**Background**

Children from six years want an opponent when they play football alone indoors. We need a goalkeeper robot toy: it chases a ball across the floor, tries to touch it, and keeps score while the child dribbles away. The ball exists. It is 140 mm across and sends infrared light pulsed at 38 kHz. The buyer is a components maker that wants work for its own lines and tooling. Catalogue parts are welcome, complete bought-in drive units are not.

**Goals**

- Find the ball from 1.5 m, anywhere in the half-circle ahead.
- Reach 0.7 m/s on a hard floor, also run on short carpet, and stop from full speed without tipping.
- Register a touch of the ball at 1 N or less.
- Offer three levels of difficulty and an immediate stop.
- Show a score that can be read from 2 m.
- Play for an hour on one set of cells.

**Constraints**

- 100,000 a year.
- Fit within a 200 mm circle in plan, turn round inside it, and stand no higher than 85 mm.
- At most 400 g with cells.
- Household alkaline cells giving 6 V, with 3.6 W drawn in normal play. The cells may be reached only with a tool.
- Withstand a slap of 50 N on the controls and a sideways kick of 50 N at floor level.
- Keep the cells enclosed after a fall from a 0.8 m table.
- If a child holds the toy fast, its drive must not overheat.
- Meet EN 71-1 and EN IEC 62115.
- Works cost of at most €11, without ball and cells.

---

## What the chase demands

The robot has to turn on the spot, push lightly and stop hard. At about 350 g it weighs 3.4 N. If carpet resists with a tenth of that, each of two driven wheels needs about 5 mN m at 30 mm radius, so acceleration sets the torque. The harder cases are braking, kicks and falls.

| Choice | Taken | Alternative, and why it loses |
|---|---|---|
| Steering | two driven wheels, one caster | A steered axle cannot turn round inside a 200 mm circle |
| Cells | four AA, lying | AA upright: 18 clearance + 2 door + 57 bay + 1.5 roof = 78.5 mm, which leaves 6.5 mm for board and buttons |
| Cell size | AA | AAA gives roughly half an amp-hour at 0.6 A, less than an hour |
| Reduction | three spur stages | Two stages need a 57-tooth last wheel, which reaches below the hull |
| Finding the ball | three fixed receivers | One receiver means swinging the whole robot at each search |
| Feeling the ball | sprung bar and switch | Motor current cannot tell a 1 N touch from carpet |

## A saucer with its weight behind the axle

The plan is round, 170 mm across the rim. The bumper's front is 88 mm from the turning centre, so the robot sweeps 176 mm. The wheels are 60 mm across and the hull clears the floor by 18 mm.

There is one caster, behind, and nothing under the nose. Braking therefore tries to lift the caster. The cells' middle lies 37 mm behind the axle, and alone they move the centre of mass back by 92 g × 37 / 350 g = 9.7 mm. With the motors also behind, I estimate it 14.6 mm back and 37.5 mm up. The caster then lifts at 9.81 × 14.6 / 37.5 = 3.8 m/s². With the cells centred on the axle the limit would be about 1.3 m/s².

The height stacks tightly: the bay's roof ends at 36.3 mm, the motors fill 38.3 to 53.3, and the main board starts at 55.4. All four buttons lie behind the axle, inside the triangle of wheels and caster, so a finger cannot tip the toy.

## Getting 0.8 m/s out of a small motor

Each side has a 130-size brushed motor, about 9,000 rpm free. Three stages of 10 to 32 teeth, module 0.5, give 3.2³ = 32.8 to 1. At 255 rpm the wheel runs at π × 0.06 × 255 / 60 = 0.8 m/s.

- **Torque:** 1.3 mN m × 32.8 × 0.73 = 31 mN m running, or 1 N at each tyre. For a forward start, 3.1 mN m gives about 70 mN m. That is 2.3 N at a tyre carrying 1.4 N, so the wheels may spin briefly.
- **Teeth:** 70 mN m at 8 mm is 8.8 N on a 2.8 mm overlap. With a form factor of 0.25 that is 25 MPa at a start and 11 running, against about 30 that acetal bears for a million bends.
- **Axle:** 3.5 mm steel in greased plain bores. A 4.5 mm journal provides shoulders for gear and wheel.
- **Braking:** the rotors, seen through the gears, add about 0.25 kg. Gear friction helps a brake, so rated torque gives at least 2 × 1.3 × 32.8 / 30 = 2.8 N, and 2.8 N / 0.6 kg = 4.7 m/s² is above the tipping limit. The controller therefore runs the speed down over 0.3 s, an average of 2.7 m/s².
- **Held wheel:** the motor bridge limits each motor to 0.31 A, or 0.6 A briefly for a forward start, and sleeps after 2 s at the limit.

The ball's direction closes the steering loop, so I leave out encoders to hold the €11 aim. The gear cases are handed. Covers and all gears are common to both sides.

## Seeing the ball and feeling it

The outer receivers look 50° outward. Seen from the lens centres, the middle hood opens 37° to each side. The outer hoods open 42° inward and 45° outward, which covers about 95° to each side. The overlaps give the controller intermediate directions.

The bumper stands 3 mm proud of the rim. The ball pushes it about 2 mm before it meets the shell, and the switch needs 0.4 mm of gap plus 1 mm of stroke. Two springs of 0.082 N/mm are preloaded by 2 mm, so the touch takes 2 × 0.082 × 3.4 + 0.2 = 0.76 N plus friction. Total travel is 3.4 mm: against a wall the bar sinks flush at 3 mm and the rim takes the knock.

## Surviving the child

Each button's skirt lands on the board after 0.9 mm, before its switch reaches the end of its 1.2 mm travel. A cross-shaped prop stands under the board there, so a slap passes into the tub.

A 50 N kick at the tyre bends the axle with 50 × 30 / 4.21 = 356 MPa, against roughly 400 MPa for drawn wire, without the notch at its shoulder. The wheel's 7 mm seat sees up to 6 × 1,500 / (3.5 × 7²) = 52 MPa, above the 45 or so at which ABS yields. The caster's 8 mm stem sees 50 × 19.2 / 50 = 19 MPa, less than half of that yield.

In a fall the cells may load their door with about 400 N. Three ribs are to carry this to the screw at one end and two tabs that hook 3 mm over the tub's floor at the other. Spread evenly along the cells, it bends the door with 4.2 N m, or about 125 MPa at the ribs' tips, far beyond ABS. The door must be stiffened or held at its sides too.

## Materials and processes at 100,000 a year

| Pieces | Material | Process and what it asks |
|---|---|---|
| Shell, tub, door, bumper, wheels, fork, buttons, switch cap, hoods, display clamp | ABS | Injection moulded; mostly 0.6° draft, 3° where the mould shuts off the outer windows |
| Gear cases, covers | PA6 | Injection moulded; their bores are the bearings |
| Gears, caster roller | acetal | Injection moulded |
| Tyres | TPE | Injection moulded, stripped off the core's bead |
| Axles, caster pin | steel C10C | Cold headed, knurled, nickel-plated |
| Cell contacts | brass C260 | Stamped, nickel-plated |
| Cell springs, bumper springs | spring steel, stainless 304 | Coiled |
| Boards | FR4 | Etched, placed, soldered |
| Display pad | foam | Die-cut |

The tub is gated at the rear of its flange, and the shell's skirt has a pocket there for the stub.

Bought parts include motors, receivers, LED display, speaker, switches, connectors, hardened 2 mm gear pins, screws, and the door's insert and retaining washer.

## Ten leads, none to the shell

The display rests on a clamp fixed to the tub, which presses it up against the shell. The shell therefore lifts off freely. Ten leads plug into the main board from above, and none crosses a moving joint. Only leads with the same pin-out share a plug.

## Assembly and service

1. Fit contacts, door insert, mode switch, caster and speaker to the tub.
2. Build each drive complete with its wheel, lower it in and fix it with two screws.
3. Slot in the sensors, then fit the bumper and its switch.
4. Fit main board, buttons, clamp and display. Plug in the leads.
5. Close the shell with four screws from below, then fit cells and door.

Service runs in reverse as far as screws and plugs go; the bent-over contacts and the glued speaker stay in the tub, and so does the caster, whose screw lies under the speaker. The door's one screw stays captive.

## Check against the brief

| Target | Verdict |
|---|---|
| 200 mm circle, turning inside it | Met: 176 mm swept |
| 85 mm high | Met: 73 mm |
| 400 g | Met by estimate: about 350 g |
| 0.7 m/s, carpet | 0.8 m/s calculated on a hard floor; to be tested, also on carpet and worn cells. At 1.2 V a cell it falls to about 0.8 × 4.8 / 6 = 0.64 m/s; holding 0.7 that long needs a faster motor or a lower ratio |
| Stop without tipping | Rests on the 0.3 s ramp, with 2.7 m/s² on average against 3.8. Rated torque would give at least 4.7 on a hard floor, and carpet drag of 0.34 N can add 0.6; to be tested |
| Ball at 1.5 m, half-circle | Angles cover it; range to be tested |
| Touch at 1 N | On the 39 mm bar 0.76 N before friction, to be tested; missed where the ball meets the rim beside it. The bar must reach round the front half and yield to a push from the side too; its guides, springs and switches have to be worked out anew, and take room from tub and shell. The model that follows does not have this bar, which holds up its release |
| Three levels, stop | Levels met: three buttons. A fourth starts the 0.3 s ramp at once, since motors cut at full speed would let the toy coast; a timer on the main board cuts them at the ramp's end. The stop takes 0.8 × 0.3 / 2 = 0.12 m from full speed, but 0.8 × 0.3 = 0.24 m and then a coast if the controller hangs; both to be tested |
| Score from 2 m | 9.4 mm digits subtend 16 arc minutes seen square on, and about 14 from an eye 1 m up. The display lies across the nose, so that they read upright from ahead; lengthwise they would do so only from the robot's left. To be tested, also in daylight |
| 6 V, tool access | Met: four cells in series, screwed door |
| 3.6 W, one hour | 0.6 A expected; to be tested |
| Slap, kick, fall, held wheel | To be tested, once door, axle and wheel seat are strengthened |
| EN 71-1, EN IEC 62115 | To be tested |
| €11 | Not costed, which must be done before release; served by common gears and covers, one button mould, plain bores, unhardened axles and no encoders |

These weak spots stay open:

- The axle has only about a tenth in hand against a kick, before its notch; it needs a thicker, longer wheel seat.
- There is no slip clutch, so a wheel forced by hand loads the teeth. That load has to be worked out, and a clutch added if they cannot bear it.
- Braking with rated or peak torque or a shorted bridge would tip the toy, so the controller must never do any of these. How the main board rules them out in a fault is still to be designed.
- The two motor plugs, or the three sensor plugs, can be swapped among themselves, which shows at the first trial; they need matching marks.
- The axle bores have no seals against hair and dust; a felt ring or lip has to be worked out.

design.py (build123d, millimetres) builds the pieces and their assembly, and ends with product, the parts list, where each made piece names the folder of its shop programs. Its other words: bodies: what moves as one, the first standing still; joins: how the copies of a body hold; joints: a tree, each at 0 in the pose drawn; stops: copies that meet at the end of a range; couples: gears, screws, belts and cables; followers: pushed along until they touch; rolls: how it runs on the floor; springs: their two ends; cables: drawn only; order: each copy with the way it comes from, and how far; show: about six seconds of the product at work; along: threaded on before the wire is fixed; yearly: how many are made in a year; spec: the ratings, loads, sizes and flows of such a product; turn: leaves its place by turning; drives: what moves each axis. Part 1 of 3:

FILE: design.py
"""A ball-chasing toy: a moulded saucer on two driven wheels and a caster.

The front is toward -y and the robot's left toward +x. Shell, tub, door and bumper are built about the point of the floor under the axle's middle.
"""
import math
from functools import cache
from types import SimpleNamespace

from build123d import *


# Mouldings and their screws (thread-forming, 2.6 x 8)
WALL, RIB, DRAFT = 2, 1.4, 0.6
BLEND, RIB_BLEND, BOWL_BLEND = 0.8, 0.5, 2  # inside corners: between walls, at the roots of ribs, and round the tub's floor and the shell's skirt
SHUT_OFF = 3  # the lean of a window's edge, where the mould's halves shut on each other
SCREW_D, SCREW_L, PILOT_D, CLEAR_D, BOSS_D, WASHER_HEAD_D = 2.6, 8, 2.1, 2.9, 5.4, 8
SUNK_HEAD_D, SUNK_HEAD_H, LEAD_IN = 5.2, 1.5, 0.3

# Shell
DOME_R, DOME_CENTRE, TOP_Z = 111, -31, 73
RIM_R, RIM_Z, RIM_BLEND, LIP_R, SEAM_Z = 85, 39.5, 0.8, 82.5, 37
SKIRT_R, GATE_W, GATE_ROOM = 81, 6, 0.6  # at the rear the skirt has a pocket for the stub of the tub's gate
PANEL_LINE_Z, PANEL_LINE_H, PANEL_LINE_GAP = (56, 67), 0.45, 52
DISH_R, DISH_DEPTH, COLLAR_Z = 31, 1.6, 66.6
BODY_SCREWS = [(side * x, y, z) for x, y, z in ((35, -42, 50), (50, 46, 41)) for side in (1, -1)]  # z: where tub and shell meet
WELL_D, WELL_FLOOR = 5.6, 1.6

# Display: a four-digit LED unit in a recess of the dome's front, across the nose so that it reads upright from ahead
DISPLAY_TILT, DISPLAY_DEPTH = 33, 4
DISPLAY_W, DISPLAY_L, DIGIT_PITCH, DIGIT_H, DIGIT_W, SEGMENT_W, DIGIT_SLANT = 38, 14, 9.5, 9.4, 5.6, 1, 8
RECESS_W, RECESS_FRONT, RECESS_REAR, RECESS_FLARE = 37.2, 6.7, 6.4, 15
DISPLAY_T, DISPLAY_PLAY, FENCE_H, DISPLAY_BOARD = 6, 0.15, 2.5, (36, 19)
CLAMP_X, CLAMP_Y, CLAMP_Z, CLAMP_W, CLAMP_T, RAIL_GAP = 16, -54, 47.5, 10, 1.6, 0.5
RAIL_X, TOOTH_L, HOLE_L = 8.9, 3, 5  # a tooth on each rail stands in a hole of the display's board
PAD, PAD_T, PAD_SQUEEZED = (8, 7), 3, 2
DISPLAY_PINS = [(2.54 * (k - 2.5), y) for y in (-5.08, 5.08) for k in range(6)]  # 0.1 inch grid
DISPLAY_WIRES = [(2 * k - 3, -8) for k in range(4)]  # behind the display and its clamp

# Tub
TUB_R, TUB_CENTRE, BOTTOM_Z = 95, 91, 18
FLOOR_Z, FLANGE_T, FLANGE_PLAY = 19.8, 1.8, 0.2
ARCH_LINES, ARCH_LINE_W, ARCH_LINE_DEPTH = ((62.7, 31.7, 9), (59, 27.4, 15), (55.2, 23.5, 20)), 0.9, 0.5  # x, z, corner radius
SCOOP_Z, SCOOP_TOP_W, SCOOP_FOOT_W, SCOOP_DEPTH = 22.5, 77, 83, 0.8
SLOT_X, SLOT_W, SLOT_L, SLOT_CORNER = 51.4, 11.6, 66, 5.5
COAMING_Z = 32
STERN_R, STERN_W, STERN_CORNER = 80.3, 63.4, 5  # a bulge that holds the battery bay's rear end and the caster

# Sensor nose, its three windows and the bumper's tray
NOSE_R, NOSE_HALF, NOSE_Z, FACET_W, SIDE_LOOK = 79, 23, 26.2, 11.8, 50
WINDOW_W, SILL_Z, LENS_Z = 9.2, 27.5, 32
FRAME_R, TRAY_W, TRAY_Z, TRAY_FLOOR, TRAY_TOP, FRAME_BLEND = 84.5, 42.4, 34, 35.4, 39, 0.5
BAFFLE_W, BAFFLE_H, BAFFLE_WALL, APERTURE = 9, 9, 1.1, (6, 5.2)
SIDE_BAFFLE_L, CENTRE_BAFFLE_L, CENTRE_WINDOW_Y = 6.1, 6.8, -82.7
SENSOR_BOARD, SENSOR_T, SENSOR_SHIFT = (19.6, 9), 1, 1.3  # the board's middle lies beside the lens
RECEIVER_BODY, RECEIVER_TOP, LENS_D, LEAD_PITCH, LEAD_Z = (6.95, 5, 2.8), 2.7, 4, 2.54, 1.2  # Vishay Minicast, lying on its back
RECEIVER_LEADS = [(5.8, LEAD_PITCH * k) for k in (-1, 0, 1)]  # 1 out, 2 ground, 3 supply
SENSOR_WIRES, SENSOR_PEGS = [(8.3, LEAD_PITCH * k) for k in (0, 1, -1)], [(-6, y) for y in (-2.3, 2.3)]  # ground, supply, out
PEG_D, PEG_HOLE_D, PEG_HEAD_D, PEG_HEAD_H = 1.4, 1.5, 2.5, 0.7

# Bumper
BUMPER_W, BUMPER_Z, BUMPER_T, BUMPER_CORNER = 39.2, 35.5, 3.3, 1.5
BUMPER_R, BUMPER_SKIN, BUMPER_TRAVEL = 88, 1.6, 3.4  # it sinks behind the shell's rim, which takes a knock
HEAD_REAR_Y, YOKE_Y, BUMPER_POST_Y, TAIL_Y, TAIL_W = -80.2, -71.2, -61, -54, 10
ROD_X, ROD_D, ROD_FLATS, SPRING_RIB_Z = 9.5, 3.2, 1.4, 43.5
BUMPER_SPRING = dict(wire=0.25, outer=4, active_coils=8, free_length=11.5, fitted_length=9.5)
HIT_BODY, HIT_PLUNGER_D, HIT_STANDOUT, HIT_TRAVEL, HIT_GAP, HIT_SCREW_Y, HIT_EAR_T = (8, 8, 5), 2.4, 3.8, 3.5, 0.4, -38.5, 1.5

# Wheels
WHEEL_X, WHEEL_D, TYRE_W, RIM_D, RIM_W, HUB_W = 51, 60, 5.5, 54.8, 6, 9.4
TREAD_RIBS, TREAD_GROOVE, TREAD_DEPTH = 72, 0.9, 0.45
WHEEL_WALL, HUB_D, BEAD_W, BEAD_H, SPOKES, TYRE_GRIP = 1.6, 7.4, 1.6, 0.8, 8, 0.4

# Drives: a 130-size motor and three spur stages in a row; heights count outward from the case's back
MODULE, PINION_TEETH, WHEEL_TEETH, SHIFT, BACKLASH = 0.5, 10, 32, 0.35, 0.08
TRAIN_ANGLE, CASE_X, CASE_WALL, CASE_DEPTH, CASE_R, MOTOR_END_R = 30, 31.4, 1.5, 11.1, 10.2, 11.8
GEAR_W, PINION_W, OUTPUT_W, OUTPUT_HUB_W, CLUSTER_Z, OUTPUT_Z, PINION_Z = 2, 3.6, 3, 3.4, (4.7, 2.1), 7.5, 1.9
PIN_D, PIN_L, PIN_Z, PIN_BOSS_D, EAR_OFFSET = 2, 11.8, 0.6, 3.8, 11.6  # the pins are needle rollers to DIN 5402
AXLE_D, JOURNAL_D, AXLE_END_L, EAR_D, EAR_T = 3.5, 4.5, 7, 7, 2
RUN, PRESS, TIGHT, END_PLAY = 0.15, 0.04, 0.1, 0.2  # greased bores; seats over a knurl; plain seats; each side of a gear
MOTOR_D, MOTOR_FLATS, MOTOR_L, NOSE_D, TAIL_D, SHAFT_D, SHAFT_L, MOTOR_SEAT = 20, 15, 25, 6, 10, 2, 9.5, 9  # 130 size
DRIVE_LUGS, LUG_X, LUG_T, SPIGOT_D = ((-15.5, 29), (44.5, 40)), 37, 2.4, 4.4  # y, and z of the seat

# Caster
FORK_W, FORK_TOP_W, FORK_GAP, FORK_Z, FORK_BOSS_W, FORK_BOSS_D, FORK_NOSE_Z = 12.8, 11.2, 8.7, 5.5, 14.6, 5.2, 12.9
ROLLER_D, ROLLER_W, ROLLER_CROWN, ROLLER_HUB_W = 16, 7, 3, 7.8
CASTER_Y, TRAIL, FORK_NOSE_Y, CASTER_PIN_L = 73, 5, -6.4, 14
STEM_D, STEM_BLEND, THRUST_D, THRUST_Z, SOCKET_Z, CASTER_HEAD_D = 8, 0.6, 10.8, 19.2, 29, 10

# Battery bay for four IEC LR6 cells, well back so that the caster stays loaded; its contacts and its door
CELL_D, CELL_L, CELL_PITCH, CELL_Z = 14.3, 50.3, 14.7, 27.4
BAY_W, BAY_FRONT, BAY_REAR, BAY_ROOF, BAY_WALL = 59, 8.5, 65.5, 34.8, 1.5
CONTACT_T, CONTACT_FOOT, CONTACT_MARGIN, CONTACT_SLOT, CONTACT_PLAY, EMBOSS_D, EMBOSS_H = 0.4, 23, 5, 0.55, 0.3, 2.4, 0.8
TAG_W, TAG_LEG, TAG_BEND, TAG_HOLE_D, TAG_HOLE_IN = 3, 3.7, 0.4, 1.2, 1.4  # the tags pass through the roof and are bent over
DOOR_T, DOOR_PLAY, DOOR_TAB_W, DOOR_TAB_T, DOOR_HOOK, DOOR_SCREW_Y, DOOR_CUP_D, DOOR_CUP_Z = 2, 0.25, 10, 2, 3, 1, 10.5, 24
DOOR_SCREW_D, DOOR_SCREW_L, DOOR_HEAD_Z, INSERT_D, INSERT_L, KEEPER_D, KEEPER_T = 2.5, 8, 22, 3.5, 4, 5, 0.5  # M2.5

# Main board, buttons, mode switch and speaker
BOARD_Z, BOARD_T, BOARD_W, BOARD_FRONT, BOARD_REAR = 55.4, 1.6, 61, -9, 39
BOARD_POSTS, PROP_W = [(0, 35.5), (26.8, 12.3), (-26.8, 12.3)], 5
BUTTON_D, BUTTON_Y, BUTTON_RING, BUTTON_SPREAD = 11, 6, 16, 65  # all lie behind the axle, so that a finger loads the caster
BUTTON_SKIRT_D, BUTTON_TRAVEL, BUTTON_PLAY = 13.6, 0.9, 0.7
TACT_W, TACT_BODY_H, TACT_H, TACT_STEM_D, TACT_TRAVEL = 6, 3.6, 9.5, 3.5, 1.2  # 6 x 6 tact switch
MODE_AT, MODE_Z, MODE_EARS, MODE_BODY, MODE_LEVER, MODE_STEP = (21, -23.5), 27, 26, (17, 7.6, 7.6), 3, 2.5
SPEAKER_Y, SPEAKER_Z, SPEAKER_D = 65, 38.3, 23
GRILLE_R, GRILLE_D, GRILLE_ANGLES = 75.5, 2.4, (9, 12, 15, 18)
WIRE_D, WIRE_BEND = 1, 3.1
JST = {  # each series: pitch, length beyond the pins, depth, the body's middle beside the pins, height, height with the plug, pin tail, hole, amps
    "PH": dict(pitch=2, ends=3.9, depth=4.5, beside=0.55, height=6, mated=8, tail=3.4, hole=0.75, amps=2),
    "EH": dict(pitch=2.5, ends=5, depth=3.8, beside=0.3, height=6, mated=8.1, tail=3.2, hole=1, amps=3),
    "ZH": dict(pitch=1.5, ends=3, depth=3.5, beside=0.45, height=4.5, mated=5.6, tail=2.7, hole=0.73, amps=1)}
PLUG_KINDS = {  # series and ways: only leads of one pin-out share a kind, and the speaker's middle way stays empty as its key
    "Two-way": ("PH", 2), "Three-way": ("PH", 3), "Four-way": ("PH", 4), "Battery": ("EH", 2), "Hit": ("ZH", 2), "Speaker": ("ZH", 3), "Display": ("ZH", 4)}
SOCKETS = {  # x, y, angle, kind
    "battery": (26.8, 2, 90, "Battery"), "mode": (15, -5.5, 0, "Four-way"), "left motor": (7.6, 35.5, 180, "Two-way"), "right motor": (-7.6, 35.5, 180, "Two-way"),
    "left sensor": (25.2, -5.5, 0, "Three-way"), "centre sensor": (4.7, -5.5, 0, "Three-way"), "right sensor": (-25.2, -5.5, 0, "Three-way"),
    "display": (-5.6, -5.5, 0, "Display"), "hit": (-15, -5.5, 0, "Hit"), "speaker": (-15, 35.5, 180, "Speaker")}

# Sizes and places that follow from those above
UP, ADD, CUT = (Align.CENTER, Align.CENTER, Align.MIN), Mode.ADD, Mode.SUBTRACT
AXLE_Z = WHEEL_D / 2
STAGE, RATIO = MODULE * (PINION_TEETH + WHEEL_TEETH) / 2, WHEEL_TEETH / PINION_TEETH
MOTOR_Y, MOTOR_RISE = (3 * STAGE * f(math.radians(TRAIN_ANGLE)) for f in (math.cos, math.sin))
EARS = [(1.5 * STAGE, EAR_OFFSET), (1.5 * STAGE, -EAR_OFFSET), (3 * STAGE + EAR_OFFSET, 0)]
AXLE_SHOULDER = WHEEL_X - HUB_W / 2 - CASE_X
BAY_L, BAY_Y, BAY_TOP = BAY_REAR - BAY_FRONT, (BAY_FRONT + BAY_REAR) / 2, BAY_ROOF + BAY_WALL
INSERT_Z, STEM_TOP = DOOR_CUP_Z + BAY_WALL + INSERT_L, SOCKET_Z + 0.3
CELL_X = [CELL_PITCH * (k - 1.5) for k in range(4)]
CELL_SPRING = dict(wire=0.45, outer=5, active_coils=4, free_length=9, fitted_length=BAY_L - CELL_L - 2 * CONTACT_T - EMBOSS_H)
BRIDGE_W, END_W = CELL_PITCH + 2 * CONTACT_MARGIN, 2 * CONTACT_MARGIN
TAG_ROOT = BAY_TOP - TAG_BEND - CELL_Z
TAG_TIP = TAG_ROOT + math.pi / 2 * (TAG_BEND + CONTACT_T / 2) + TAG_LEG
TONGUE_W = 2 * CELL_PITCH + RIB
BUMPER_AXIS = BUMPER_Z + BUMPER_T - BUMPER_SKIN
HIT_Y, HIT_Z = TAIL_Y + HIT_GAP + HIT_STANDOUT + HIT_BODY[1] / 2, BUMPER_AXIS - HIT_BODY[2] / 2
BOARD_TOP = BOARD_Z + BOARD_T
BUTTONS = [(BUTTON_RING * math.sin(a), BUTTON_Y + BUTTON_RING * math.cos(a)) for a in map(math.radians, (-BUTTON_SPREAD, 0, BUTTON_SPREAD))] + [(0, BUTTON_Y)]
DISPLAY_FACE = Pos(0, 0, DOME_CENTRE) * Rot(DISPLAY_TILT, 0, 0) * Pos(0, 0, DOME_R - DISPLAY_DEPTH)
DISPLAY_BACK = DISPLAY_FACE * Pos(0, 0, -DISPLAY_T) * Rot(180, 0, 0)
NOSE_CORNER = Vector(NOSE_HALF, -math.sqrt(NOSE_R**2 - NOSE_HALF**2))
FACET_WAY = Vector(1, 0).rotate(Axis.Z, SIDE_LOOK)
FACET_MIDDLE = NOSE_CORNER + FACET_WAY * FACET_W / 2
# Each window in plan, looking along its own -y, with the length of its baffle: left, centre, right
WINDOWS = [(Pos(FACET_MIDDLE) * Rot(0, 0, SIDE_LOOK), SIDE_BAFFLE_L), (Pos(0, CENTRE_WINDOW_Y), CENTRE_BAFFLE_L),
           (Pos(-FACET_MIDDLE.X, FACET_MIDDLE.Y) * Rot(0, 0, -SIDE_LOOK), SIDE_BAFFLE_L)]
SENSOR_SLOTS = [window * Pos(way * SENSOR_SHIFT, 0.2 + length + SENSOR_T / 2) for (window, length), way in zip(WINDOWS, (1, 1, -1))]
SENSORS = [window * Pos(0, 0.2 + length + SENSOR_T, LENS_Z) * Rot(90, 0, turn) for (window, length), turn in zip(WINDOWS, (0, 0, 180))]
SIDES = {"left": 1, "right": -1}
DRIVES = {side: Plane((side * CASE_X, 0, AXLE_Z), (0, side, 0), (side, 0, 0)).location for side in (1, -1)}
TRAINS = {side: DRIVES[side] * Rot(0, 0, 90 - side * (90 - TRAIN_ANGLE)) for side in (1, -1)}
MOTORS = {side: DRIVES[side] * Pos(side * MOTOR_Y, MOTOR_RISE) for side in (1, -1)}
PLUGS = {name: Pos(x, y, BOARD_TOP) * Rot(0, 0, angle) for name, (x, y, angle, kind) in SOCKETS.items()}


def level(z):
    return Plane.XY.offset(z)


def point(place, *at):
    return (place * Pos(*at)).position


def pin(d, z0, z1, mode=Mode.ADD):
    """A straight pin or hole between two heights."""
    with Locations((0, 0, min(z0, z1))):
        Cylinder(d / 2, abs(z1 - z0), align=UP, mode=mode)


def cone(d0, d1, z0, z1, mode=Mode.ADD):
    """A cone, d0 across at z0 and d1 at z1."""
    (low, d_low), (high, d_high) = sorted([(z0, d0), (z1, d1)])
    with Locations((0, 0, low)):
        Cone(d_low / 2, d_high / 2, high - low, align=UP, mode=mode)


def boss(d, root, tip, mode=Mode.ADD):
    """A drafted boss or core, d across at its tip."""
    cone(d + taper(tip - root), d, root, tip, mode)


def bore(d, mouth, end, lead_in=LEAD_IN, mode=CUT):
    """A cored hole with a lead-in at its mouth."""
    pin(d, mouth, end, mode)
    cone(d + 2 * lead_in, d, mouth, mouth + math.copysign(lead_in, end - mouth), mode)


def taper(length):
    """How much the draft takes off a diameter over that length."""
    return 2 * abs(length) * math.tan(math.radians(DRAFT))


def pilot(mouth, end, mode=CUT):
    """The drafted hole for a thread-forming screw, with its lead-in."""
    cone(PILOT_D, PILOT_D - taper(end - mouth), mouth, end, mode)
    cone(PILOT_D + 0.5, PILOT_D - 0.1, mouth, mouth + math.copysign(LEAD_IN, end - mouth), mode)


def block(w, l, z0, z1, mode=Mode.ADD):
    """A straight block between two heights."""
    with Locations((0, 0, min(z0, z1))):
        Box(w, l, abs(z1 - z0), align=UP, mode=mode)


def drafted(outline, root, tip, mode=Mode.ADD, draft=DRAFT):
    """Draws a sketch from the height of its root to that of its tip, narrowing by the draft."""
    way = Vector(0, 0, math.copysign(1, tip - root))
    solids = [Solid.extrude(Pos(0, 0, root) * face, way * abs(tip - root)) for face in outline.sketch.faces()]
    add([s.draft([f for f in s.faces() if abs(f.normal_at().Z) < 0.5], Plane((0, 0, root), z_dir=way), draft) for s in solids], mode=mode)


def blended_boss(d, face, tip):
    """A drafted boss, d across at its tip, that is blended into the level face on which it stands."""
    with BuildPart() as part:
        boss(d, face, tip)
        pin(d + taper(tip - face) + 2 * BLEND, face, face - 0.5)
        fillet(part.edges().filter_by(GeomType.CIRCLE).sort_by(SortBy.RADIUS)[1], BLEND)
    return part.part


def sphere_slice(radius, centre, z0, z1):
    """The part of a sphere on the middle line between two heights."""
    with BuildPart() as part:
        with BuildSketch(Plane.XZ):
            with Locations((0, centre)):
                Circle(radius)
            with Locations((0, z0)):
                Rectangle(radius + 1, z1 - z0, align=Align.MIN, mode=Mode.INTERSECT)
        revolve(axis=Axis.Z)
    return part.part


def dome_radius(z, inset=0):
    return math.sqrt((DOME_R - inset) ** 2 - (z - DOME_CENTRE) ** 2)


def dome_height(r, inset=0):
    return DOME_CENTRE + math.sqrt((DOME_R - inset) ** 2 - r**2)


@cache
def dome(inset, z0=SEAM_Z - 1):
    """The dome with its flat top and button dish, so far inside the outer face."""
    with BuildPart() as part:
        add(sphere_slice(DOME_R - inset, DOME_CENTRE, z0, TOP_Z - inset))
        dish_d = 2 * DISH_R + inset
        cone(dish_d, dish_d - 2 * DISH_DEPTH, TOP_Z - inset, TOP_Z - inset - DISH_DEPTH, CUT)
    return part.part


@cache
def display_recess():
    """Flared at the sides and in front, where a low eye looks in, and upright at the rear so that it leaves the mould."""
    flare, lean = math.tan(math.radians(RECESS_FLARE)), math.tan(math.radians(DISPLAY_TILT + 2))
    with BuildPart() as part:
        for h in (-1, DISPLAY_DEPTH + 1):
            with BuildSketch(Plane(DISPLAY_FACE).offset(h)):
                with Locations((0, -RECESS_FRONT - h * flare)):
                    Rectangle(RECESS_W + 2 * h * flare, RECESS_FRONT + RECESS_REAR + h * (flare + lean), align=(Align.CENTER, Align.MIN))
        loft(ruled=True)
    return part.part


def display_fence():
    """A low wall round the display's seat, flared so that it gathers the display as the shell comes down."""
    half = DISPLAY_L / 2 + DISPLAY_PLAY
    front, rear, stop = (point(DISPLAY_FACE, 0, y, z) for y, z in ((-half, 0), (half, 0), (half, -FENCE_H)))
    with BuildPart() as fence:
        with BuildSketch(mode=Mode.PRIVATE) as outside:
            with Locations((0, (front.Y + stop.Y) / 2 - 0.5)):  # thicker in front, under the recess's flare
                Rectangle(DISPLAY_W + 2 * RIB + 0.8, stop.Y - front.Y + 2 * RIB + 2.3)
        drafted(outside, TOP_Z, SEAM_Z)
        split(bisect_by=Plane(DISPLAY_FACE).offset(-FENCE_H))
        with BuildSketch(Plane.YZ):
            Polygon((front.Y - 2.5, SEAM_Z), (stop.Y, SEAM_Z), *[(p.Y, p.Z) for p in (stop, rear, front)], align=None)
        extrude(amount=DISPLAY_W / 2 + DISPLAY_PLAY, both=True, mode=CUT)
        for depth, flare in ((FENCE_H - 1.2, -0.1), (FENCE_H + 0.2, 0.6)):
            with BuildSketch(Plane(DISPLAY_FACE).offset(-depth)):
                with Locations((0, -1)):
                    Rectangle(DISPLAY_W + 2 * (DISPLAY_PLAY + flare), 2 * (half + 1 + flare))
        loft(ruled=True, mode=CUT)
    return fence.part


def make_shell():
    with BuildPart() as bosses:  # for the screws, and collars for the buttons
        for x, y, z in BODY_SCREWS:
            with Locations((x, y)):
                boss(BOSS_D, TOP_Z, z)
        with Locations(*BUTTONS):
            boss(BUTTON_D + 3.2, TOP_Z, COLLAR_Z)
        add(dome(WALL / 2), mode=Mode.INTERSECT)
    with BuildPart() as inside:
        with Locations(*SENSOR_SLOTS), GridLocations(SENSOR_BOARD[0] - 0.6, 0, 2, 1):
            boss(2.2, TOP_Z, SEAM_Z)  # keeps a sensor board in its slots
        add(display_fence())
        add(dome(WALL / 2), mode=Mode.INTERSECT)
    with BuildPart() as shell:
        add(dome(0))
        with BuildSketch(Plane.XZ):  # the rim, and the lip that runs in below it
            Polygon((0, SEAM_Z), (LIP_R, SEAM_Z), (RIM_R, RIM_Z), (RIM_R, TOP_Z + 1), (0, TOP_Z + 1), align=None)
        revolve(axis=Axis.Z, mode=Mode.INTERSECT)
        fillet([e for e in shell.edges().filter_by(GeomType.CIRCLE) if math.isclose(e.radius, RIM_R, abs_tol=0.01)], RIM_BLEND)
        with BuildPart(mode=CUT) as room:
            add(dome(WALL))
            boss(2 * SKIRT_R - 0.6, SEAM_Z - 1, TOP_Z, Mode.INTERSECT)
            fillet(room.edges().filter_by(GeomType.CIRCLE).filter_by_position(Axis.Z, SEAM_Z, TOP_Z), BOWL_BLEND)
        add(bosses.part)
        fillet(shell.edges(Select.NEW), RIB_BLEND)
        add(inside.part)
        with BuildPart(mode=CUT):  # panel lines
            with BuildSketch(Plane.XZ):
                with Locations(*[(dome_radius(z + PANEL_LINE_H / 2), z - PANEL_LINE_H / 2) for z in PANEL_LINE_Z]):
                    Rectangle(3, 1, align=Align.MIN)
            revolve(axis=Axis.Z)
            with Locations((0, -RIM_R / 2)):
                block(PANEL_LINE_GAP, RIM_R, SEAM_Z, TOP_Z, CUT)
        add(display_recess(), mode=CUT)
        with Locations((0, -RIM_R)):
            block(TRAY_W + 0.4, 20, SEAM_Z - 1, TRAY_TOP + 0.1, CUT)
        with Locations((0, SKIRT_R - 1 + GATE_ROOM)):  # room for the stub of the tub's gate
            block(GATE_W + 2, 2, SEAM_Z - 1, SEAM_Z + FLANGE_T + 0.2, CUT)
        with Locations(*BUTTONS):
            boss(BUTTON_D + BUTTON_PLAY, COLLAR_Z, TOP_Z, CUT)
            cone(BUTTON_D + BUTTON_PLAY + 0.7, BUTTON_D + BUTTON_PLAY, COLLAR_Z, COLLAR_Z + 0.4, CUT)
        for x, y, z in BODY_SCREWS:
            with Locations((x, y)):
                pilot(z, dome_height(math.hypot(x, y), WALL) - 0.2)
    return shell.part


def make_display_clamp():
    """A strap on two posts of the tub, which carries the display, so that no lead goes to the shell. Its middle ribs push a pad, and so the display,
    up against the shell; its rails stop a push from outside, and their teeth locate the board."""
    pad_y, tooth_y = (point(DISPLAY_BACK, 0, 0, z).Y for z in (BOARD_T + PAD_SQUEEZED, BOARD_T / 2))
    under = CLAMP_Z - CLAMP_T
    with BuildPart() as clamp:
        for count, pitch, y, size, below in ((2, 2 * RAIL_X, CLAMP_Y, (RIB + 0.2, CLAMP_W - 0.4), BOARD_T + RAIL_GAP), (2, 2 * RAIL_X, tooth_y, (RIB + 0.2, TOOTH_L), -1),
                                             (3, 2.8, pad_y, (RIB, PAD[1] - 1), BOARD_T + PAD_SQUEEZED)):
            with BuildPart():
                with BuildSketch(mode=Mode.PRIVATE) as ribs:
                    with Locations((0, y)), GridLocations(pitch, 0, count, 1):
                        Rectangle(*size)
                drafted(ribs, CLAMP_Z, TOP_Z - 10)
                split(bisect_by=Plane(DISPLAY_BACK).offset(below))
        with BuildSketch(level(CLAMP_Z)):
            with Locations((0, CLAMP_Y)):
                SlotCenterToCenter(2 * CLAMP_X, CLAMP_W)
        extrude(amount=-CLAMP_T)
        with Locations((0, CLAMP_Y)), GridLocations(2 * CLAMP_X, 0, 2, 1):
            boss(BOSS_D + 3.4, under, under - RIB)
            bore(BOSS_D + 0.9, under - RIB, under)
            pin(CLEAR_D, CLAMP_Z, under, CUT)
    return clamp.part


def make_display_pad():  # self-adhesive foam, as cut
    with BuildPart() as pad:
        with BuildSketch():
            RectangleRounded(*PAD, 1)
        extrude(amount=PAD_T)
    return pad.part


@cache
def hull(inset, top=SEAM_Z):
    """The tub's bowl with the sensor nose, the scoop under it and the stern, so many walls inside the outer face."""
    nose_wall, wall = inset * (SILL_Z - NOSE_Z), inset * WALL
    outer = NOSE_CORNER + FACET_WAY * FACET_W
    back = outer + FACET_WAY.rotate(Axis.Z, 90) * 14
    floor = BOTTOM_Z + inset * (FLOOR_Z - BOTTOM_Z)
    foot, head = (Vector(-math.sqrt(TUB_R**2 - (TUB_CENTRE - z) ** 2 - (w / 2) ** 2), z + wall) for w, z in ((SCOOP_FOOT_W, BOTTOM_Z), (SCOOP_TOP_W, SCOOP_Z)))
    with BuildPart() as part:
        add(sphere_slice(TUB_R - wall, TUB_CENTRE, floor, top))
        with BuildPart(mode=CUT):  # the scoop, whose ends are bevelled by its slanting back
            with BuildSketch(Plane.YZ):
                low = foot * 2 - head
                Polygon(head, (-RIM_R, head.Y), (-RIM_R, low.Y), low, align=None)
            extrude(amount=RIM_R, both=True)
            add(sphere_slice(TUB_R - wall - SCOOP_DEPTH, TUB_CENTRE, 0, top), mode=CUT)
        with BuildSketch(mode=Mode.PRIVATE) as stern:
            Circle(STERN_R - wall)
            with Locations((0, BAY_Y)):
                Rectangle(STERN_W - 2 * wall, RIM_R, align=(Align.CENTER, Align.MIN), mode=Mode.INTERSECT)
            fillet(stern.vertices().group_by(Axis.Y)[-1], STERN_CORNER - wall)
        drafted(stern, floor, top, draft=-DRAFT)
        with BuildSketch(mode=Mode.PRIVATE) as nose:
            with BuildLine():
                ThreePointArc((-NOSE_CORNER.X, NOSE_CORNER.Y), (0, -NOSE_R), NOSE_CORNER)
                Polyline(NOSE_CORNER, outer, back, (-back.X, back.Y), (-outer.X, outer.Y), (-NOSE_CORNER.X, NOSE_CORNER.Y))
            make_face()
            offset(amount=-nose_wall, kind=Kind.INTERSECTION)
        drafted(nose, top, NOSE_Z + nose_wall)
    return part.part


def frame_front():
    """All that lies behind the centre frame's flat face, which leans back under the tray so that the window's sides stay upright."""
    with BuildSketch(mode=Mode.PRIVATE) as plan:
        Rectangle(2 * RIM_R, 2 * FRAME_R - FRAME_BLEND)
    with BuildPart() as part:
        drafted(plan, TRAY_Z, NOSE_Z, draft=SHUT_OFF)
    return part.part


@cache
def tub_notches():
    """The three windows and the bumper's tray, all open to the top."""
    with BuildPart() as part:
        for (window, length), lean in zip(WINDOWS, (SHUT_OFF, DRAFT, SHUT_OFF)):  # the outer windows widen toward the top
            with BuildSketch(mode=Mode.PRIVATE) as sill:
                with Locations(window * Pos(0, length - 0.65)):
                    Rectangle(WINDOW_W + 0.1, length + 9, align=(Align.CENTER, Align.MAX))
            drafted(sill, SILL_Z, TRAY_TOP + 1, draft=-lean)
        with BuildSketch(mode=Mode.PRIVATE) as tray:
            with Locations((0, 2 - NOSE_R - 5)):
                Rectangle(BUMPER_W + 0.55, 17)
        drafted(tray, TRAY_TOP + 1, TRAY_FLOOR)
    return part.part


def door_tongue(more, flare=1.5):
    """The wide tongue that joins the battery door to its screw, so much larger all round."""
    half, tip = TONGUE_W / 2 + 0.2, DOOR_SCREW_Y - DOOR_CUP_D / 2 - 0.2
    right = [(4, tip), (half, BAY_FRONT - 4.5), (half, BAY_FRONT - 1), (half + flare, BAY_FRONT + 0.5), (half + flare, BAY_FRONT + 3)]
    with BuildSketch() as tongue:
        Polygon(*right, *[(-x, y) for x, y in right[::-1]], align=None)
        fillet(tongue.vertices().sort_by(Axis.Y)[:4], 3)
        offset(amount=more, kind=Kind.INTERSECTION)
    return tongue


@cache
def tub_pockets():
    """What is hollowed from below: battery bay, door pocket, screw wells, the tall posts' cores and the caster's socket."""
    with BuildPart() as part:
        with BuildSketch(mode=Mode.PRIVATE) as bay:
            with Locations((0, BAY_Y)):
                Rectangle(BAY_W + 0.37, BAY_L + 0.37)
        drafted(bay, BOTTOM_Z - 1, BAY_ROOF)
        fillet(part.edges().filter_by(Axis.Y).group_by(Axis.Z)[-1], BLEND)
        drafted(door_tongue(DOOR_PLAY + 0.05), BOTTOM_Z - 1, DOOR_CUP_Z)
        with BuildSketch(mode=Mode.PRIVATE) as windows:
            with Locations((0, BAY_REAR)), GridLocations(2 * CELL_PITCH, 0, 2, 1):
                Rectangle(DOOR_TAB_W + 2 * DOOR_PLAY + 0.1, 4)
        drafted(windows, BOTTOM_Z - 1, BOTTOM_Z + DOOR_T + DOOR_TAB_T + 0.3)
        for x, y, z in BODY_SCREWS:
            with Locations((x, y)):
                boss(WELL_D, BOTTOM_Z - 1, z - WELL_FLOOR)
        with Locations((0, CLAMP_Y)), GridLocations(2 * CLAMP_X, 0, 2, 1):
            boss(3.2, BOTTOM_Z - 1, CLAMP_Z - CLAMP_T - SCREW_L - RIB)
        with Locations(*BOARD_POSTS):
            boss(2.8, BAY_ROOF - 1, BOARD_Z - SCREW_L - RIB)
        with Locations((0, DRIVE_LUGS[1][0])), GridLocations(2 * LUG_X, 0, 2, 1):
            boss(3.2, BOTTOM_Z - 1, DRIVE_LUGS[1][1] - SCREW_L - RIB)
        with Locations((0, CASTER_Y)):
            boss(STEM_D + 2 * RUN, BOTTOM_Z - 1, SOCKET_Z)
            boss(THRUST_D + 0.7, BOTTOM_Z - 1, THRUST_Z)
            cone(STEM_D + 2 * STEM_BLEND + 0.5, STEM_D + 0.3, THRUST_Z, THRUST_Z + STEM_BLEND + 0.1)
    return part.part


def contact_places():
    """The five contacts: x, the bay's end that holds it (1 front, -1 rear), and its width."""
    return [(-CELL_PITCH, -1, BRIDGE_W), (0, 1, BRIDGE_W), (CELL_PITCH, -1, BRIDGE_W), (CELL_X[0], 1, END_W), (CELL_X[3], 1, END_W)]


def contact_seat(x, end):
    """Where a contact lies on the bay's end wall: its z points into the bay, its y up."""
    return Plane((x, BAY_Y - end * BAY_L / 2, CELL_Z), (-end, 0, 0), (0, end, 0)).location


def tub_walls():
    """The hollow hull with its flange, the battery bay, and the walls and posts that stand on its curved faces, all blended at their roots."""
    root = BOTTOM_Z + 1
    with BuildPart() as room:
        add(hull(1, SEAM_Z + 4))
        fillet(room.edges().group_by(Axis.Z)[0], BOWL_BLEND)
    with BuildPart() as standing:
        with BuildSketch(mode=Mode.PRIVATE) as coamings:  # round the wheel slots, open where the gear cases stand
            with GridLocations(2 * SLOT_X, 0, 2, 1):
                RectangleRounded(SLOT_W + 3.2, SLOT_L + 3.2, SLOT_CORNER + 1.6)
                RectangleRounded(SLOT_W - 1, SLOT_L - 1, SLOT_CORNER - 0.5, mode=CUT)
            with Locations((0, -CASE_R - 1.3)):
                Rectangle(2 * SLOT_X + 4, SLOT_L, align=(Align.CENTER, Align.MIN), mode=CUT)
        drafted(coamings, root, COAMING_Z)
        for x, y, z in BODY_SCREWS[2:]:  # the rear wells
            with Locations((x, y)):
                boss(WELL_D + 2 * RIB, root, z + RIB)
        for y, z in DRIVE_LUGS:
            with Locations((LUG_X, y), (-LUG_X, y)):
                boss(SPIGOT_D + 1.4, root, z)
        with Locations((0, CLAMP_Y)), GridLocations(2 * CLAMP_X, 0, 2, 1):
            boss(BOSS_D + 0.6, root, CLAMP_Z - CLAMP_T)
        add(hull(0.5, TOP_Z), mode=Mode.INTERSECT)
    with BuildPart() as bay:
        with BuildSketch(mode=Mode.PRIVATE) as plan:
            with Locations((0, BAY_Y)):
                Rectangle(BAY_W + 2 * BAY_WALL + 0.3, BAY_L + 2 * BAY_WALL + 0.3)
        drafted(plan, root, BAY_TOP)
        drafted(door_tongue(DOOR_PLAY + BAY_WALL, flare=0), root, DOOR_CUP_Z + BAY_WALL)
        fillet(bay.edges(Select.NEW).filter_by(lambda edge: edge.center().Z > FLOOR_Z), BLEND)
    with BuildPart() as walls:
        add(hull(0))
        pin(2 * (SKIRT_R - FLANGE_PLAY), SEAM_Z, SEAM_Z + FLANGE_T)  # centres the shell
        with BuildSketch(mode=Mode.PRIVATE) as tray:
            Circle(FRAME_R)
            with Locations((0, -FRAME_R)):
                Rectangle(TRAY_W, 24, mode=Mode.INTERSECT)
            fillet(tray.vertices().group_by(Axis.Y)[0], FRAME_BLEND)
        for tip_z in (TRAY_Z, TRAY_TOP):
            drafted(tray, SEAM_Z, tip_z)
        with BuildPart() as frame:  # of the centre window
            with BuildSketch(mode=Mode.PRIVATE) as plan:
                with Locations((0, -FRAME_R)):
                    Rectangle(WINDOW_W + 2 * RIB, 24)
            drafted(plan, SEAM_Z, NOSE_Z)
            add(frame_front(), mode=Mode.INTERSECT)
            fillet(frame.edges().filter_by_position(Axis.Z, SILL_Z, LENS_Z).group_by(Axis.Y)[0], FRAME_BLEND)
        add(room.part, mode=CUT)
        add(standing.part)
        fillet(walls.edges(Select.NEW), BLEND)
        add(bay.part)
        fillet(walls.edges(Select.NEW).filter_by_position(Axis.Y, -BAY_L, BAY_REAR), BLEND)  # not behind, where the door's tabs lie
    return walls.part


def make_tub():
    root = BOTTOM_Z + 1
    with BuildPart() as inside:  # all else that stands on the floor
        with Locations((0, DOOR_SCREW_Y)):
            boss(2 * INSERT_D, DOOR_CUP_Z, INSERT_Z)
        for x, y, z in BODY_SCREWS[:2]:  # the front wells
            with Locations((x, y)):
                add(blended_boss(WELL_D + 2 * RIB, FLOOR_Z, z + RIB))
        for y, z in DRIVE_LUGS:
            with Locations((LUG_X, y), (-LUG_X, y)):
                boss(SPIGOT_D, z, z + LUG_T - 0.3)
        with BuildSketch(mode=Mode.PRIVATE) as saddles:  # for the motors' tails
            with Locations((0, MOTOR_Y)), GridLocations(2 * (CASE_X - MOTOR_L - 1.15), 0, 2, 1):
                Rectangle(1.7, TAIL_D + 6)
        drafted(saddles, BAY_ROOF + 1, AXLE_Z + MOTOR_RISE)
        with Locations((0, CASTER_Y)):
            boss(STEM_D + 4.4, root, SOCKET_Z)
            boss(THRUST_D + 3.6, root, THRUST_Z + WALL)
        with Locations(*BOARD_POSTS):
            add(blended_boss(BOSS_D, BAY_TOP, BOARD_Z))
        with BuildSketch(mode=Mode.PRIVATE) as props:  # carry the board under each button
            with Locations(*BUTTONS), PolarLocations(0, 2, 0, 180):
                Rectangle(PROP_W, RIB + 0.5)
            fillet(props.vertices().filter_by(lambda corner: min(math.dist((corner.X, corner.Y), at) for at in BUTTONS) < PROP_W / 2), RIB_BLEND)
        drafted(props, DOOR_CUP_Z + 1, BOARD_Z)
        with Locations(MODE_AT), GridLocations(MODE_EARS, 0, 2, 1):
            boss(BOSS_D - 0.2, root, MODE_Z)
        with BuildSketch(mode=Mode.PRIVATE) as seat:  # the speaker's, on the bay's roof and open toward the stern
            with Locations((0, SPEAKER_Y)):
                Circle(SPEAKER_D / 2 + RIB)
                Circle(SPEAKER_D / 2 - 1, mode=CUT)
            with Locations((0, BAY_REAR + BAY_WALL - 0.2)):
                Rectangle(BAY_W, SPEAKER_D, align=(Align.CENTER, Align.MIN), mode=CUT)
        drafted(seat, BAY_ROOF + 1, SPEAKER_Z + 2.4)
        with Locations((0, BUMPER_POST_Y)):
            boss(BOSS_D - 0.2, root, TRAY_TOP)
        with Locations((0, HIT_SCREW_Y)):
            boss(BOSS_D, root, HIT_Z)
        # One rib carries the bumper's tail and takes its springs, which slide down its face on fitting; the other cradles the hit switch
        for y, width, top in ((BUMPER_POST_Y, 2 * ROD_X + 7, SPRING_RIB_Z), (HIT_Y, HIT_BODY[0] + 3.6, TRAY_TOP)):
            with BuildSketch(mode=Mode.PRIVATE) as rib:
                with Locations((0, y)):
                    Rectangle(width, RIB + 0.35)
            drafted(rib, root, top)
        with BuildSketch(mode=Mode.PRIVATE) as ties:
            with Locations((0, (HIT_Y + HIT_SCREW_Y) / 2)):
                Rectangle(RIB + 0.2, HIT_SCREW_Y - HIT_Y)
            with Locations((0, BUMPER_POST_Y + 2.5)), GridLocations(2 * ROD_X + 3, 0, 2, 1):
                Rectangle(RIB + 0.2, 5)
        drafted(ties, root, SOCKET_Z - 1)
        with BuildSketch(mode=Mode.PRIVATE) as guides:  # for the sensor boards
            with Locations(*[slot * Pos(0, 1.9) for slot in SENSOR_SLOTS]), GridLocations(SENSOR_BOARD[0] + 0.5, 0, 2, 1):
                Rectangle(2.4, 9, align=(Align.CENTER, Align.MAX))
        drafted(guides, root, TRAY_FLOOR - 0.2)
        with BuildSketch(mode=Mode.PRIVATE) as cheeks:  # close the hull beside the outer windows
            for (window, _), side in zip(WINDOWS[::2], (1, -1)):
                with Locations(window * Pos(side * (WINDOW_W / 2 + 0.9), 1.4)):
                    Rectangle(2, 9, align=(Align.CENTER, Align.MAX))
        drafted(cheeks, root, SEAM_Z)
        add(hull(0.5, TOP_Z), mode=Mode.INTERSECT)

    with BuildPart() as tub:
        add(tub_walls())
        with BuildPart(mode=CUT):  # three nested lines round each wheel
            with BuildSketch(level(BOTTOM_Z)):
                for x, z, corner in ARCH_LINES:
                    with BuildSketch(mode=Mode.PRIVATE) as arch:
                        with Locations((x, 0)):
                            Rectangle(RIM_R - x, 2 * RIM_R, align=(Align.MIN, Align.CENTER))
                        Circle(math.sqrt(TUB_R**2 - (TUB_CENTRE - z) ** 2), mode=CUT)
                        fillet(arch.vertices().sort_by_distance((0, 0))[:2], corner)
                    add(arch.sketch - offset(arch.sketch, -ARCH_LINE_W, mode=Mode.PRIVATE))
                mirror(about=Plane.YZ)
            extrude(amount=SEAM_Z - BOTTOM_Z - 0.1)
            add(sphere_slice(TUB_R, TUB_CENTRE + ARCH_LINE_DEPTH, 0, SEAM_Z), mode=CUT)
        add(inside.part)
        add(tub_notches(), mode=CUT)
        add(tub_pockets(), mode=CUT)
        with BuildSketch(mode=Mode.PRIVATE) as slots:
            with GridLocations(2 * SLOT_X, 0, 2, 1):
                RectangleRounded(SLOT_W + 0.3, SLOT_L + 0.3, SLOT_CORNER + 0.15)
        drafted(slots, COAMING_Z + 1, BOTTOM_Z - 1, CUT)

        # In the battery bay: dividers, and slotted ribs that hold the contacts and stop the door
        with BuildSketch(mode=Mode.PRIVATE) as dividers:
            with Locations((0, BAY_Y)), GridLocations(CELL_PITCH, 0, 3, 1):
                Rectangle(1.3, BAY_L - 12)
            with Locations(BOARD_POSTS[0]):
                Rectangle(BOSS_D, BOSS_D, mode=CUT)
        drafted(dividers, BAY_ROOF + 0.5, BAY_ROOF - 4.2)
        fillet(tub.edges(Select.NEW), RIB_BLEND)
        with BuildSketch(mode=Mode.PRIVATE) as holders:
            with Locations((0, BAY_FRONT + 0.6), (0, BAY_REAR - 0.6)):
                Rectangle(BAY_W + 1.6, 2.6)
            for x, end, width in contact_places():
                with Locations((x, BAY_Y - end * BAY_L / 2)):
                    Rectangle(width - 3, 6, mode=CUT)
        drafted(holders, BAY_ROOF + 0.5, BOTTOM_Z + DOOR_T)
        drafted(door_tongue(DOOR_PLAY + 0.05), BOTTOM_Z - 1, DOOR_CUP_Z, CUT)

        with BuildPart(mode=CUT):  # slots, seats, notches and pilot holes
            for x, end, width in contact_places():
                with Locations((x, BAY_Y - end * (BAY_L - CONTACT_SLOT) / 2)):
                    block(width + CONTACT_PLAY, CONTACT_SLOT, BOTTOM_Z, BAY_ROOF)
            with Locations((0, BAY_Y)), GridLocations(CELL_PITCH, BAY_L - 1, 4, 2):
                block(TAG_W + 0.6, 1, BAY_ROOF - 1, BAY_TOP + 1)
            with Locations((0, DOOR_SCREW_Y)):
                bore(INSERT_D - TIGHT, INSERT_Z, INSERT_Z - INSERT_L, mode=ADD)
                pin(CLEAR_D, DOOR_CUP_Z, DOOR_CUP_Z + 3)
            for x, y, z in BODY_SCREWS:
                with Locations((x, y)):
                    bore(BOSS_D + 0.3, z + RIB, z, mode=ADD)
                    pin(CLEAR_D, z, z - WELL_FLOOR)
            for y, z in DRIVE_LUGS:
                with Locations((LUG_X, y), (-LUG_X, y)):
                    pilot(z + LUG_T - 0.3, z - SCREW_L, ADD)
            with GridLocations(2 * CASE_X + CASE_DEPTH + CASE_WALL + 0.4, 0, 2, 1):  # the gear cases stand on their lugs alone
                block(CASE_DEPTH + CASE_WALL + 0.6, 8, FLOOR_Z - 0.3, FLOOR_Z + 1)
            with Locations(*MOTORS.values()):
                pin(TAIL_D + RUN, -MOTOR_L + 0.5, -MOTOR_L - 2.7)
            with Locations(*BOARD_POSTS):
                pilot(BOARD_Z, BOARD_Z - SCREW_L, ADD)
            with Locations((0, CLAMP_Y)), GridLocations(2 * CLAMP_X, 0, 2, 1):
                pilot(CLAMP_Z - CLAMP_T, CLAMP_Z - CLAMP_T - SCREW_L, ADD)
            with Locations(MODE_AT):
                block(9.6, 6.8, BOTTOM_Z, FLOOR_Z)
                with GridLocations(MODE_EARS, 0, 2, 1):
                    pilot(MODE_Z, BOTTOM_Z + 1.1, ADD)
            with Locations((0, SPEAKER_Y)):
                bore(SPEAKER_D + 0.2, SPEAKER_Z + 2.4, SPEAKER_Z, mode=ADD)
            with Locations(*[Rot(0, 0, side * angle) * Pos(0, GRILLE_R) for side in (1, -1) for angle in GRILLE_ANGLES]):
                pin(GRILLE_D, BOTTOM_Z, FLOOR_Z + 1)
            with Locations((0, BUMPER_POST_Y)):
                pilot(TRAY_TOP, FLOOR_Z + 3.2, ADD)
            with Locations((0, HIT_SCREW_Y)):
                pilot(HIT_Z, FLOOR_Z, ADD)
            with BuildSketch(mode=Mode.PRIVATE) as tail_way:
                with Locations((0, BUMPER_POST_Y)):
                    Rectangle(TAIL_W + 0.6, 4)
                    Circle(BOSS_D / 2 - 0.1, mode=CUT)
            drafted(tail_way, TRAY_TOP + 1, TRAY_FLOOR)
            with BuildSketch(mode=Mode.PRIVATE) as screw_way:
                with Locations((0, BUMPER_POST_Y)):
                    Rectangle(TAIL_W + 1, 4)
            drafted(screw_way, SPRING_RIB_Z + 1, TRAY_TOP)
            with BuildSketch(mode=Mode.PRIVATE) as rod_ways:
                with Locations((0, BUMPER_POST_Y)), GridLocations(2 * ROD_X, 0, 2, 1):
                    Rectangle(ROD_FLATS + 0.6, 4)
            drafted(rod_ways, SPRING_RIB_Z + 1, BUMPER_AXIS - ROD_D / 2 - 0.2)
            with BuildSketch(mode=Mode.PRIVATE) as cradle:
                with Locations((0, HIT_Y)):
                    Rectangle(HIT_BODY[0] + 0.3, 4)
            drafted(cradle, TRAY_TOP + 1, HIT_Z)
            with BuildSketch(mode=Mode.PRIVATE) as board_ways:
                with Locations(*SENSOR_SLOTS):
                    Rectangle(SENSOR_BOARD[0] + 0.5, SENSOR_T + 0.4)
            drafted(board_ways, SEAM_Z, SILL_Z)
    return tub.part


def make_battery_door():
    """Three ribs between the cells run on over the tongue into the screw's cup, and carry the cells in a fall."""
    top, heel, knee = BOTTOM_Z + DOOR_T, BAY_REAR + 1.3, BAY_FRONT - 3
    with BuildPart() as door:
        with BuildSketch(level(BOTTOM_Z)):
            with Locations((0, BAY_Y)):
                RectangleRounded(BAY_W + 0.3 - 2 * DOOR_PLAY, BAY_L + 0.3 - 2 * DOOR_PLAY, 1)
            add(door_tongue(0).sketch)
            with Locations((0, heel)), GridLocations(2 * CELL_PITCH, 0, 2, 1):
                Rectangle(DOOR_TAB_W, 3, align=(Align.CENTER, Align.MAX))
        extrude(amount=DOOR_T)
        with BuildSketch(level(top)):  # tabs that hook over the stern's floor
            with Locations((0, BAY_REAR + 2 + DOOR_HOOK)), GridLocations(2 * CELL_PITCH, 0, 2, 1):
                RectangleRounded(DOOR_TAB_W, DOOR_HOOK + 3, 0.6, align=(Align.CENTER, Align.MAX))
        extrude(amount=DOOR_TAB_T)
        with BuildSketch(mode=Mode.PRIVATE) as outer_ribs:
            Polygon((0, DOOR_SCREW_Y - 1), (TONGUE_W / 2, knee), (TONGUE_W / 2, heel + 5), (-TONGUE_W / 2, heel + 5), (-TONGUE_W / 2, knee), align=None)
            add(offset(outer_ribs.sketch, -RIB, kind=Kind.INTERSECTION, mode=Mode.PRIVATE), mode=CUT)
            with Locations((0, BAY_REAR - 0.7)):
                Rectangle(BAY_W, 20, align=(Align.CENTER, Align.MIN), mode=CUT)
        drafted(outer_ribs, top, DOOR_CUP_Z - 0.2)
        with Locations((0, (DOOR_SCREW_Y + BAY_REAR - 3) / 2)):  # passes under a contact
            block(RIB, BAY_REAR - 3 - DOOR_SCREW_Y, top, CONTACT_FOOT - 0.4)
        with Locations((0, DOOR_SCREW_Y)):
            boss(DOOR_CUP_D - 0.2, top, DOOR_CUP_Z)
            bore(WELL_D, BOTTOM_Z, DOOR_HEAD_Z)
            pin(DOOR_SCREW_D + 0.3, DOOR_HEAD_Z, DOOR_CUP_Z, CUT)
            pin(KEEPER_D + 0.4, DOOR_CUP_Z - KEEPER_T, DOOR_CUP_Z, CUT)
    return door.part


def contact_poles(width):
    return [-CELL_PITCH / 2, CELL_PITCH / 2] if width == BRIDGE_W else [0]


def contact_outline(width):
    """A contact's blank about the cells' axis: corners as (x, y, radius), with a tag over each pole."""
    foot, top = CONTACT_FOOT - CELL_Z, BAY_ROOF - CELL_Z
    tags = [(pole + side * TAG_W / 2, y, r) for pole in contact_poles(width)[::-1] for side, y, r in ((1, top, 0.2), (1, TAG_TIP, 1.2), (-1, TAG_TIP, 1.2), (-1, top, 0.2))]
    return [(width / 2, foot, 0.5), (width / 2, top, 1.2), *tags, (-width / 2, top, 1.2), (-width / 2, foot, 0.5)]

def contact(width, bent):
    """The tags are bent over the bay's roof after fitting; the end contact's has an eye for its wire."""
    with BuildSketch() as blank:
        corners = contact_outline(width)
        Polygon(*[c[:2] for c in corners], align=None)
        for x, y, r in corners:
            fillet(blank.vertices().sort_by_distance((x, y))[0], r)
        if width == END_W:
            with Locations((0, TAG_TIP - TAG_HOLE_IN)):
                Circle(TAG_HOLE_D / 2, mode=CUT)
    with BuildPart() as part:
        extrude(blank.sketch, CONTACT_T, dir=(0, 0, 1))
        if bent:
            legs = split(part.part, Plane.XZ.offset(TAG_LEG - TAG_TIP), Keep.BOTTOM, mode=Mode.PRIVATE)
            split(bisect_by=Plane.XZ.offset(-TAG_ROOT))
            fold = Axis((0, TAG_ROOT, CONTACT_T + TAG_BEND), (1, 0, 0))
            revolve(part.faces().group_by(Axis.Y)[-1], fold, 90)
            add((Pos(0, TAG_ROOT + TAG_LEG - TAG_TIP) * legs).rotate(fold, 90))
        with Locations(*[(x, 0) for x in contact_poles(width)]):  # embosses: each meets a cell's plus or centres a spring
            cone(EMBOSS_D + 2 * EMBOSS_H, EMBOSS_D, CONTACT_T, CONTACT_T + EMBOSS_H)
            cone(EMBOSS_D + 2 * EMBOSS_H, EMBOSS_D, 0, EMBOSS_H, CUT)
    return part.part


def make_bridge_contact(bent=True):
    return contact(BRIDGE_W, bent)


def make_end_contact(bent=True):
    return contact(END_W, bent)


def coil(sizes):
    with BuildPart() as part:
        pin(sizes["outer"], 0, sizes["fitted_length"])
        pin(sizes["outer"] - 2 * sizes["wire"], 0, sizes["fitted_length"], CUT)
    return part.part


def make_cell_spring():
    return coil(CELL_SPRING)


def make_bumper_spring():
    return coil(BUMPER_SPRING)


def make_bumper():
    with BuildPart() as bumper:
        with BuildSketch(mode=Mode.PRIVATE) as head:
            Circle(BUMPER_R)
            with Locations((0, HEAD_REAR_Y)):
                Rectangle(BUMPER_W, 20, align=(Align.CENTER, Align.MAX), mode=Mode.INTERSECT)
            fillet(head.vertices().group_by(Axis.Y)[0], BUMPER_CORNER)
        with BuildSketch(mode=Mode.PRIVATE) as tail:
            with Locations((0, YOKE_Y)):
                Rectangle(2 * ROD_X + 5, 2, align=(Align.CENTER, Align.MAX))
                Rectangle(TAIL_W, TAIL_Y - YOKE_Y, align=(Align.CENTER, Align.MIN))
        with BuildSketch(level(BUMPER_AXIS)):
            add([head.sketch, tail.sketch])
            with Locations((0, (HEAD_REAR_Y + YOKE_Y) / 2)):
                Rectangle(12, YOKE_Y - HEAD_REAR_Y + 2)
        extrude(amount=BUMPER_SKIN)
        with BuildSketch(level(BUMPER_Z)):  # the rim and two runners, with room between them for the centre baffle
            add([head.sketch, tail.sketch])
            with BuildSketch(mode=CUT):
                Circle(BUMPER_R - BUMPER_SKIN)
                with Locations((0, HEAD_REAR_Y + 1)):
                    Rectangle(BUMPER_W - 2 * BUMPER_SKIN, 20, align=(Align.CENTER, Align.MAX), mode=Mode.INTERSECT)
                    with GridLocations(WINDOW_W + 8, 0, 2, 1):
                        Rectangle(1.2, 30, mode=CUT)
        extrude(amount=BUMPER_AXIS - BUMPER_Z)
        nose = [e for e in bumper.edges().group_by(Axis.Z)[-1] if e.center().Y < HEAD_REAR_Y - 1]
        fillet(nose, 0.5)
        with BuildPart():  # spring rods, flatted so that narrow notches guide them and leave the coils a wide seat
            length = BUMPER_POST_Y - YOKE_Y + 2
            with Locations(Pos(0, YOKE_Y, BUMPER_AXIS) * Rot(-90, 0, 0)), GridLocations(2 * ROD_X, 0, 2, 1):
                pin(ROD_D, 0, length - 0.5)
                cone(ROD_D, ROD_FLATS - 0.4, length - 0.5, length + 0.5)
            with BuildSketch(level(BUMPER_Z)):
                with GridLocations(2 * ROD_X, 0, 2, 1):
                    Rectangle(ROD_FLATS, 2 * RIM_R)
            extrude(amount=BUMPER_T, mode=Mode.INTERSECT)
        with BuildSketch(level(BUMPER_Z)):  # the slot's ends are the stops
            with Locations((0, BUMPER_POST_Y - BUMPER_TRAVEL / 2)):
                RectangleRounded(BOSS_D + 0.2, BOSS_D - 0.1 + BUMPER_TRAVEL, BOSS_D / 2 - 0.2)
        extrude(amount=BUMPER_T, mode=CUT)
    return bumper.part


def lead_way():
    """The notch in a baffle's wall for the foot of the receiver and its leads."""
    with BuildPart() as notch:
        with Locations((BAFFLE_W / 2, 0)):
            block(2 * BAFFLE_WALL + 1, 2 * LEAD_PITCH + 1, 0, RECEIVER_BODY[2] + 0.2)
    return notch.part


def baffle(length, slit, staked):
    """A hood over a receiver, heat-staked to its board at z = 0; a slit widens its view to one side."""
    with BuildPart() as part:
        with BuildSketch(mode=Mode.PRIVATE) as outside:
            Rectangle(BAFFLE_W, BAFFLE_H)
        drafted(outside, 0, length)
        with Locations((-BAFFLE_W / 2 + 0.5, 0)):
            Box(3.4, 7, 1.2, align=(Align.MAX, Align.CENTER, Align.MIN))
        with BuildSketch(mode=Mode.PRIVATE) as inside:
            Rectangle(BAFFLE_W - 2 * BAFFLE_WALL, BAFFLE_H - 2 * BAFFLE_WALL)
        drafted(inside, 0, length - BAFFLE_WALL, CUT)
        add(lead_way(), mode=CUT)
        with BuildSketch(level(length)):
            Rectangle(*APERTURE)
            if slit:
                with Locations((BAFFLE_W / 2 - BAFFLE_WALL - 0.1, 0)):
                    Rectangle(1.9, BAFFLE_H - 2 * BAFFLE_WALL - 0.2, align=(Align.MAX, Align.CENTER))
        extrude(amount=-BAFFLE_WALL, mode=CUT)
        with Locations(*SENSOR_PEGS):
            head_d = PEG_HEAD_D if staked else PEG_D
            pin(PEG_D, 0, -SENSOR_T)
            pin(head_d, -SENSOR_T, -SENSOR_T - PEG_HEAD_H * (PEG_HEAD_D / head_d) ** 2)
    return part.part


def make_centre_baffle(staked=True):
    return baffle(CENTRE_BAFFLE_L, False, staked)


def make_side_baffle(staked=True):
    return baffle(SIDE_BAFFLE_L, True, staked)


def gear_outline(teeth, shift, turn=0):
    """Involute teeth at 20 degrees, the first on +x when not turned; a pinion's tips are shortened to keep a land."""
    pitch_r, angle = MODULE * teeth / 2, math.radians(20)
    base_r, root_r = pitch_r * math.cos(angle), pitch_r + MODULE * (shift - 1.25)
    tip_r = pitch_r + MODULE * (shift + (0.9 if shift > 0 else 1))
    thickness = MODULE * (math.pi / 2 + 2 * shift * math.tan(angle)) - BACKLASH / 2

    def at(r, tooth, side):
        roll = math.acos(min(base_r / r, 1))
        half = thickness / 2 / pitch_r + math.tan(angle) - angle - math.tan(roll) + roll
        return Vector(r, 0).rotate(Axis.Z, turn + 360 * tooth / teeth + side * math.degrees(half))

    flank = (base_r, (base_r + tip_r) / 2, tip_r)
    with BuildSketch() as outline:
        with BuildLine():
            for k in range(teeth):
                for side in (-1, 1):
                    Line(at(root_r, k, side), at(base_r, k, side))
                    ThreePointArc(*[at(r, k, side) for r in flank])
                Line(at(tip_r, k, -1), at(tip_r, k, 1))
                Line(at(root_r, k, 1), at(root_r, k + 1, -1))
        make_face()
    return outline.sketch


def make_motor_pinion():
    with BuildPart() as pinion:
        extrude(gear_outline(PINION_TEETH, SHIFT, 180 / PINION_TEETH), 4, dir=(0, 0, 1))
        bore(SHAFT_D - PRESS, 0, 4, 0.2)
    return pinion.part


def make_cluster_gear():
    with BuildPart() as gear:
        extrude(gear_outline(WHEEL_TEETH, -SHIFT), GEAR_W, dir=(0, 0, 1))
        extrude(gear_outline(PINION_TEETH, SHIFT, 180 / PINION_TEETH), GEAR_W + PINION_W, dir=(0, 0, 1))
        bore(PIN_D + RUN, 0, GEAR_W + PINION_W)
    return gear.part


def make_output_gear():
    with BuildPart() as gear:
        extrude(gear_outline(WHEEL_TEETH, -SHIFT), OUTPUT_W, dir=(0, 0, 1))
        cone(12.2, 11.8, OUTPUT_W, OUTPUT_W - 1.2, CUT)
        boss(AXLE_D + 3.2, 1, OUTPUT_HUB_W)
        bore(AXLE_D - PRESS, OUTPUT_HUB_W, 0, 0.25)
    return gear.part


def axle_profile():
    """Radius and height along the axle: inner journal and gear seat, the thick journal whose shoulders stop gear and wheel, and the wheel's seat."""
    r, journal, gear, tip, blend = AXLE_D / 2, JOURNAL_D / 2, OUTPUT_Z + OUTPUT_HUB_W, AXLE_SHOULDER + AXLE_END_L, 0.2
    return [(0, 0.2), (r - LEAD_IN, 0.2), (r, 0.2 + LEAD_IN), (r, gear - blend), (r + blend, gear), (journal, gear),
            (journal, AXLE_SHOULDER), (r + blend, AXLE_SHOULDER), (r, AXLE_SHOULDER + blend), (r, tip - LEAD_IN), (r - LEAD_IN, tip), (0, tip)]


def make_axle():  # knurled under the gear and the wheel
    with BuildPart() as axle:
        with BuildSketch(Plane.XZ):
            Polygon(*axle_profile(), align=None)
        revolve(axis=Axis.Z)
    return axle.part


def case_outline(inset, turn=0):
    """The gear case's plan along its train, so far inside its wall."""
    with BuildSketch() as outline:
        with Locations(Rot(0, 0, turn)):
            with Locations((1.5 * STAGE, 0)):
                SlotCenterToCenter(3 * STAGE, 2 * (CASE_R - inset))
            with Locations((3 * STAGE, 0)):
                Circle(MOTOR_END_R - inset)
            with Locations(*EARS):
                Circle(BOSS_D / 2 + 0.1, mode=CUT if inset else Mode.ADD)
    return outline


def motor_outline(more):
    with BuildSketch() as outline:
        Circle(MOTOR_D / 2 + more)
        Rectangle(2 * MOTOR_D, MOTOR_FLATS + 2 * more, mode=Mode.INTERSECT)
    return outline
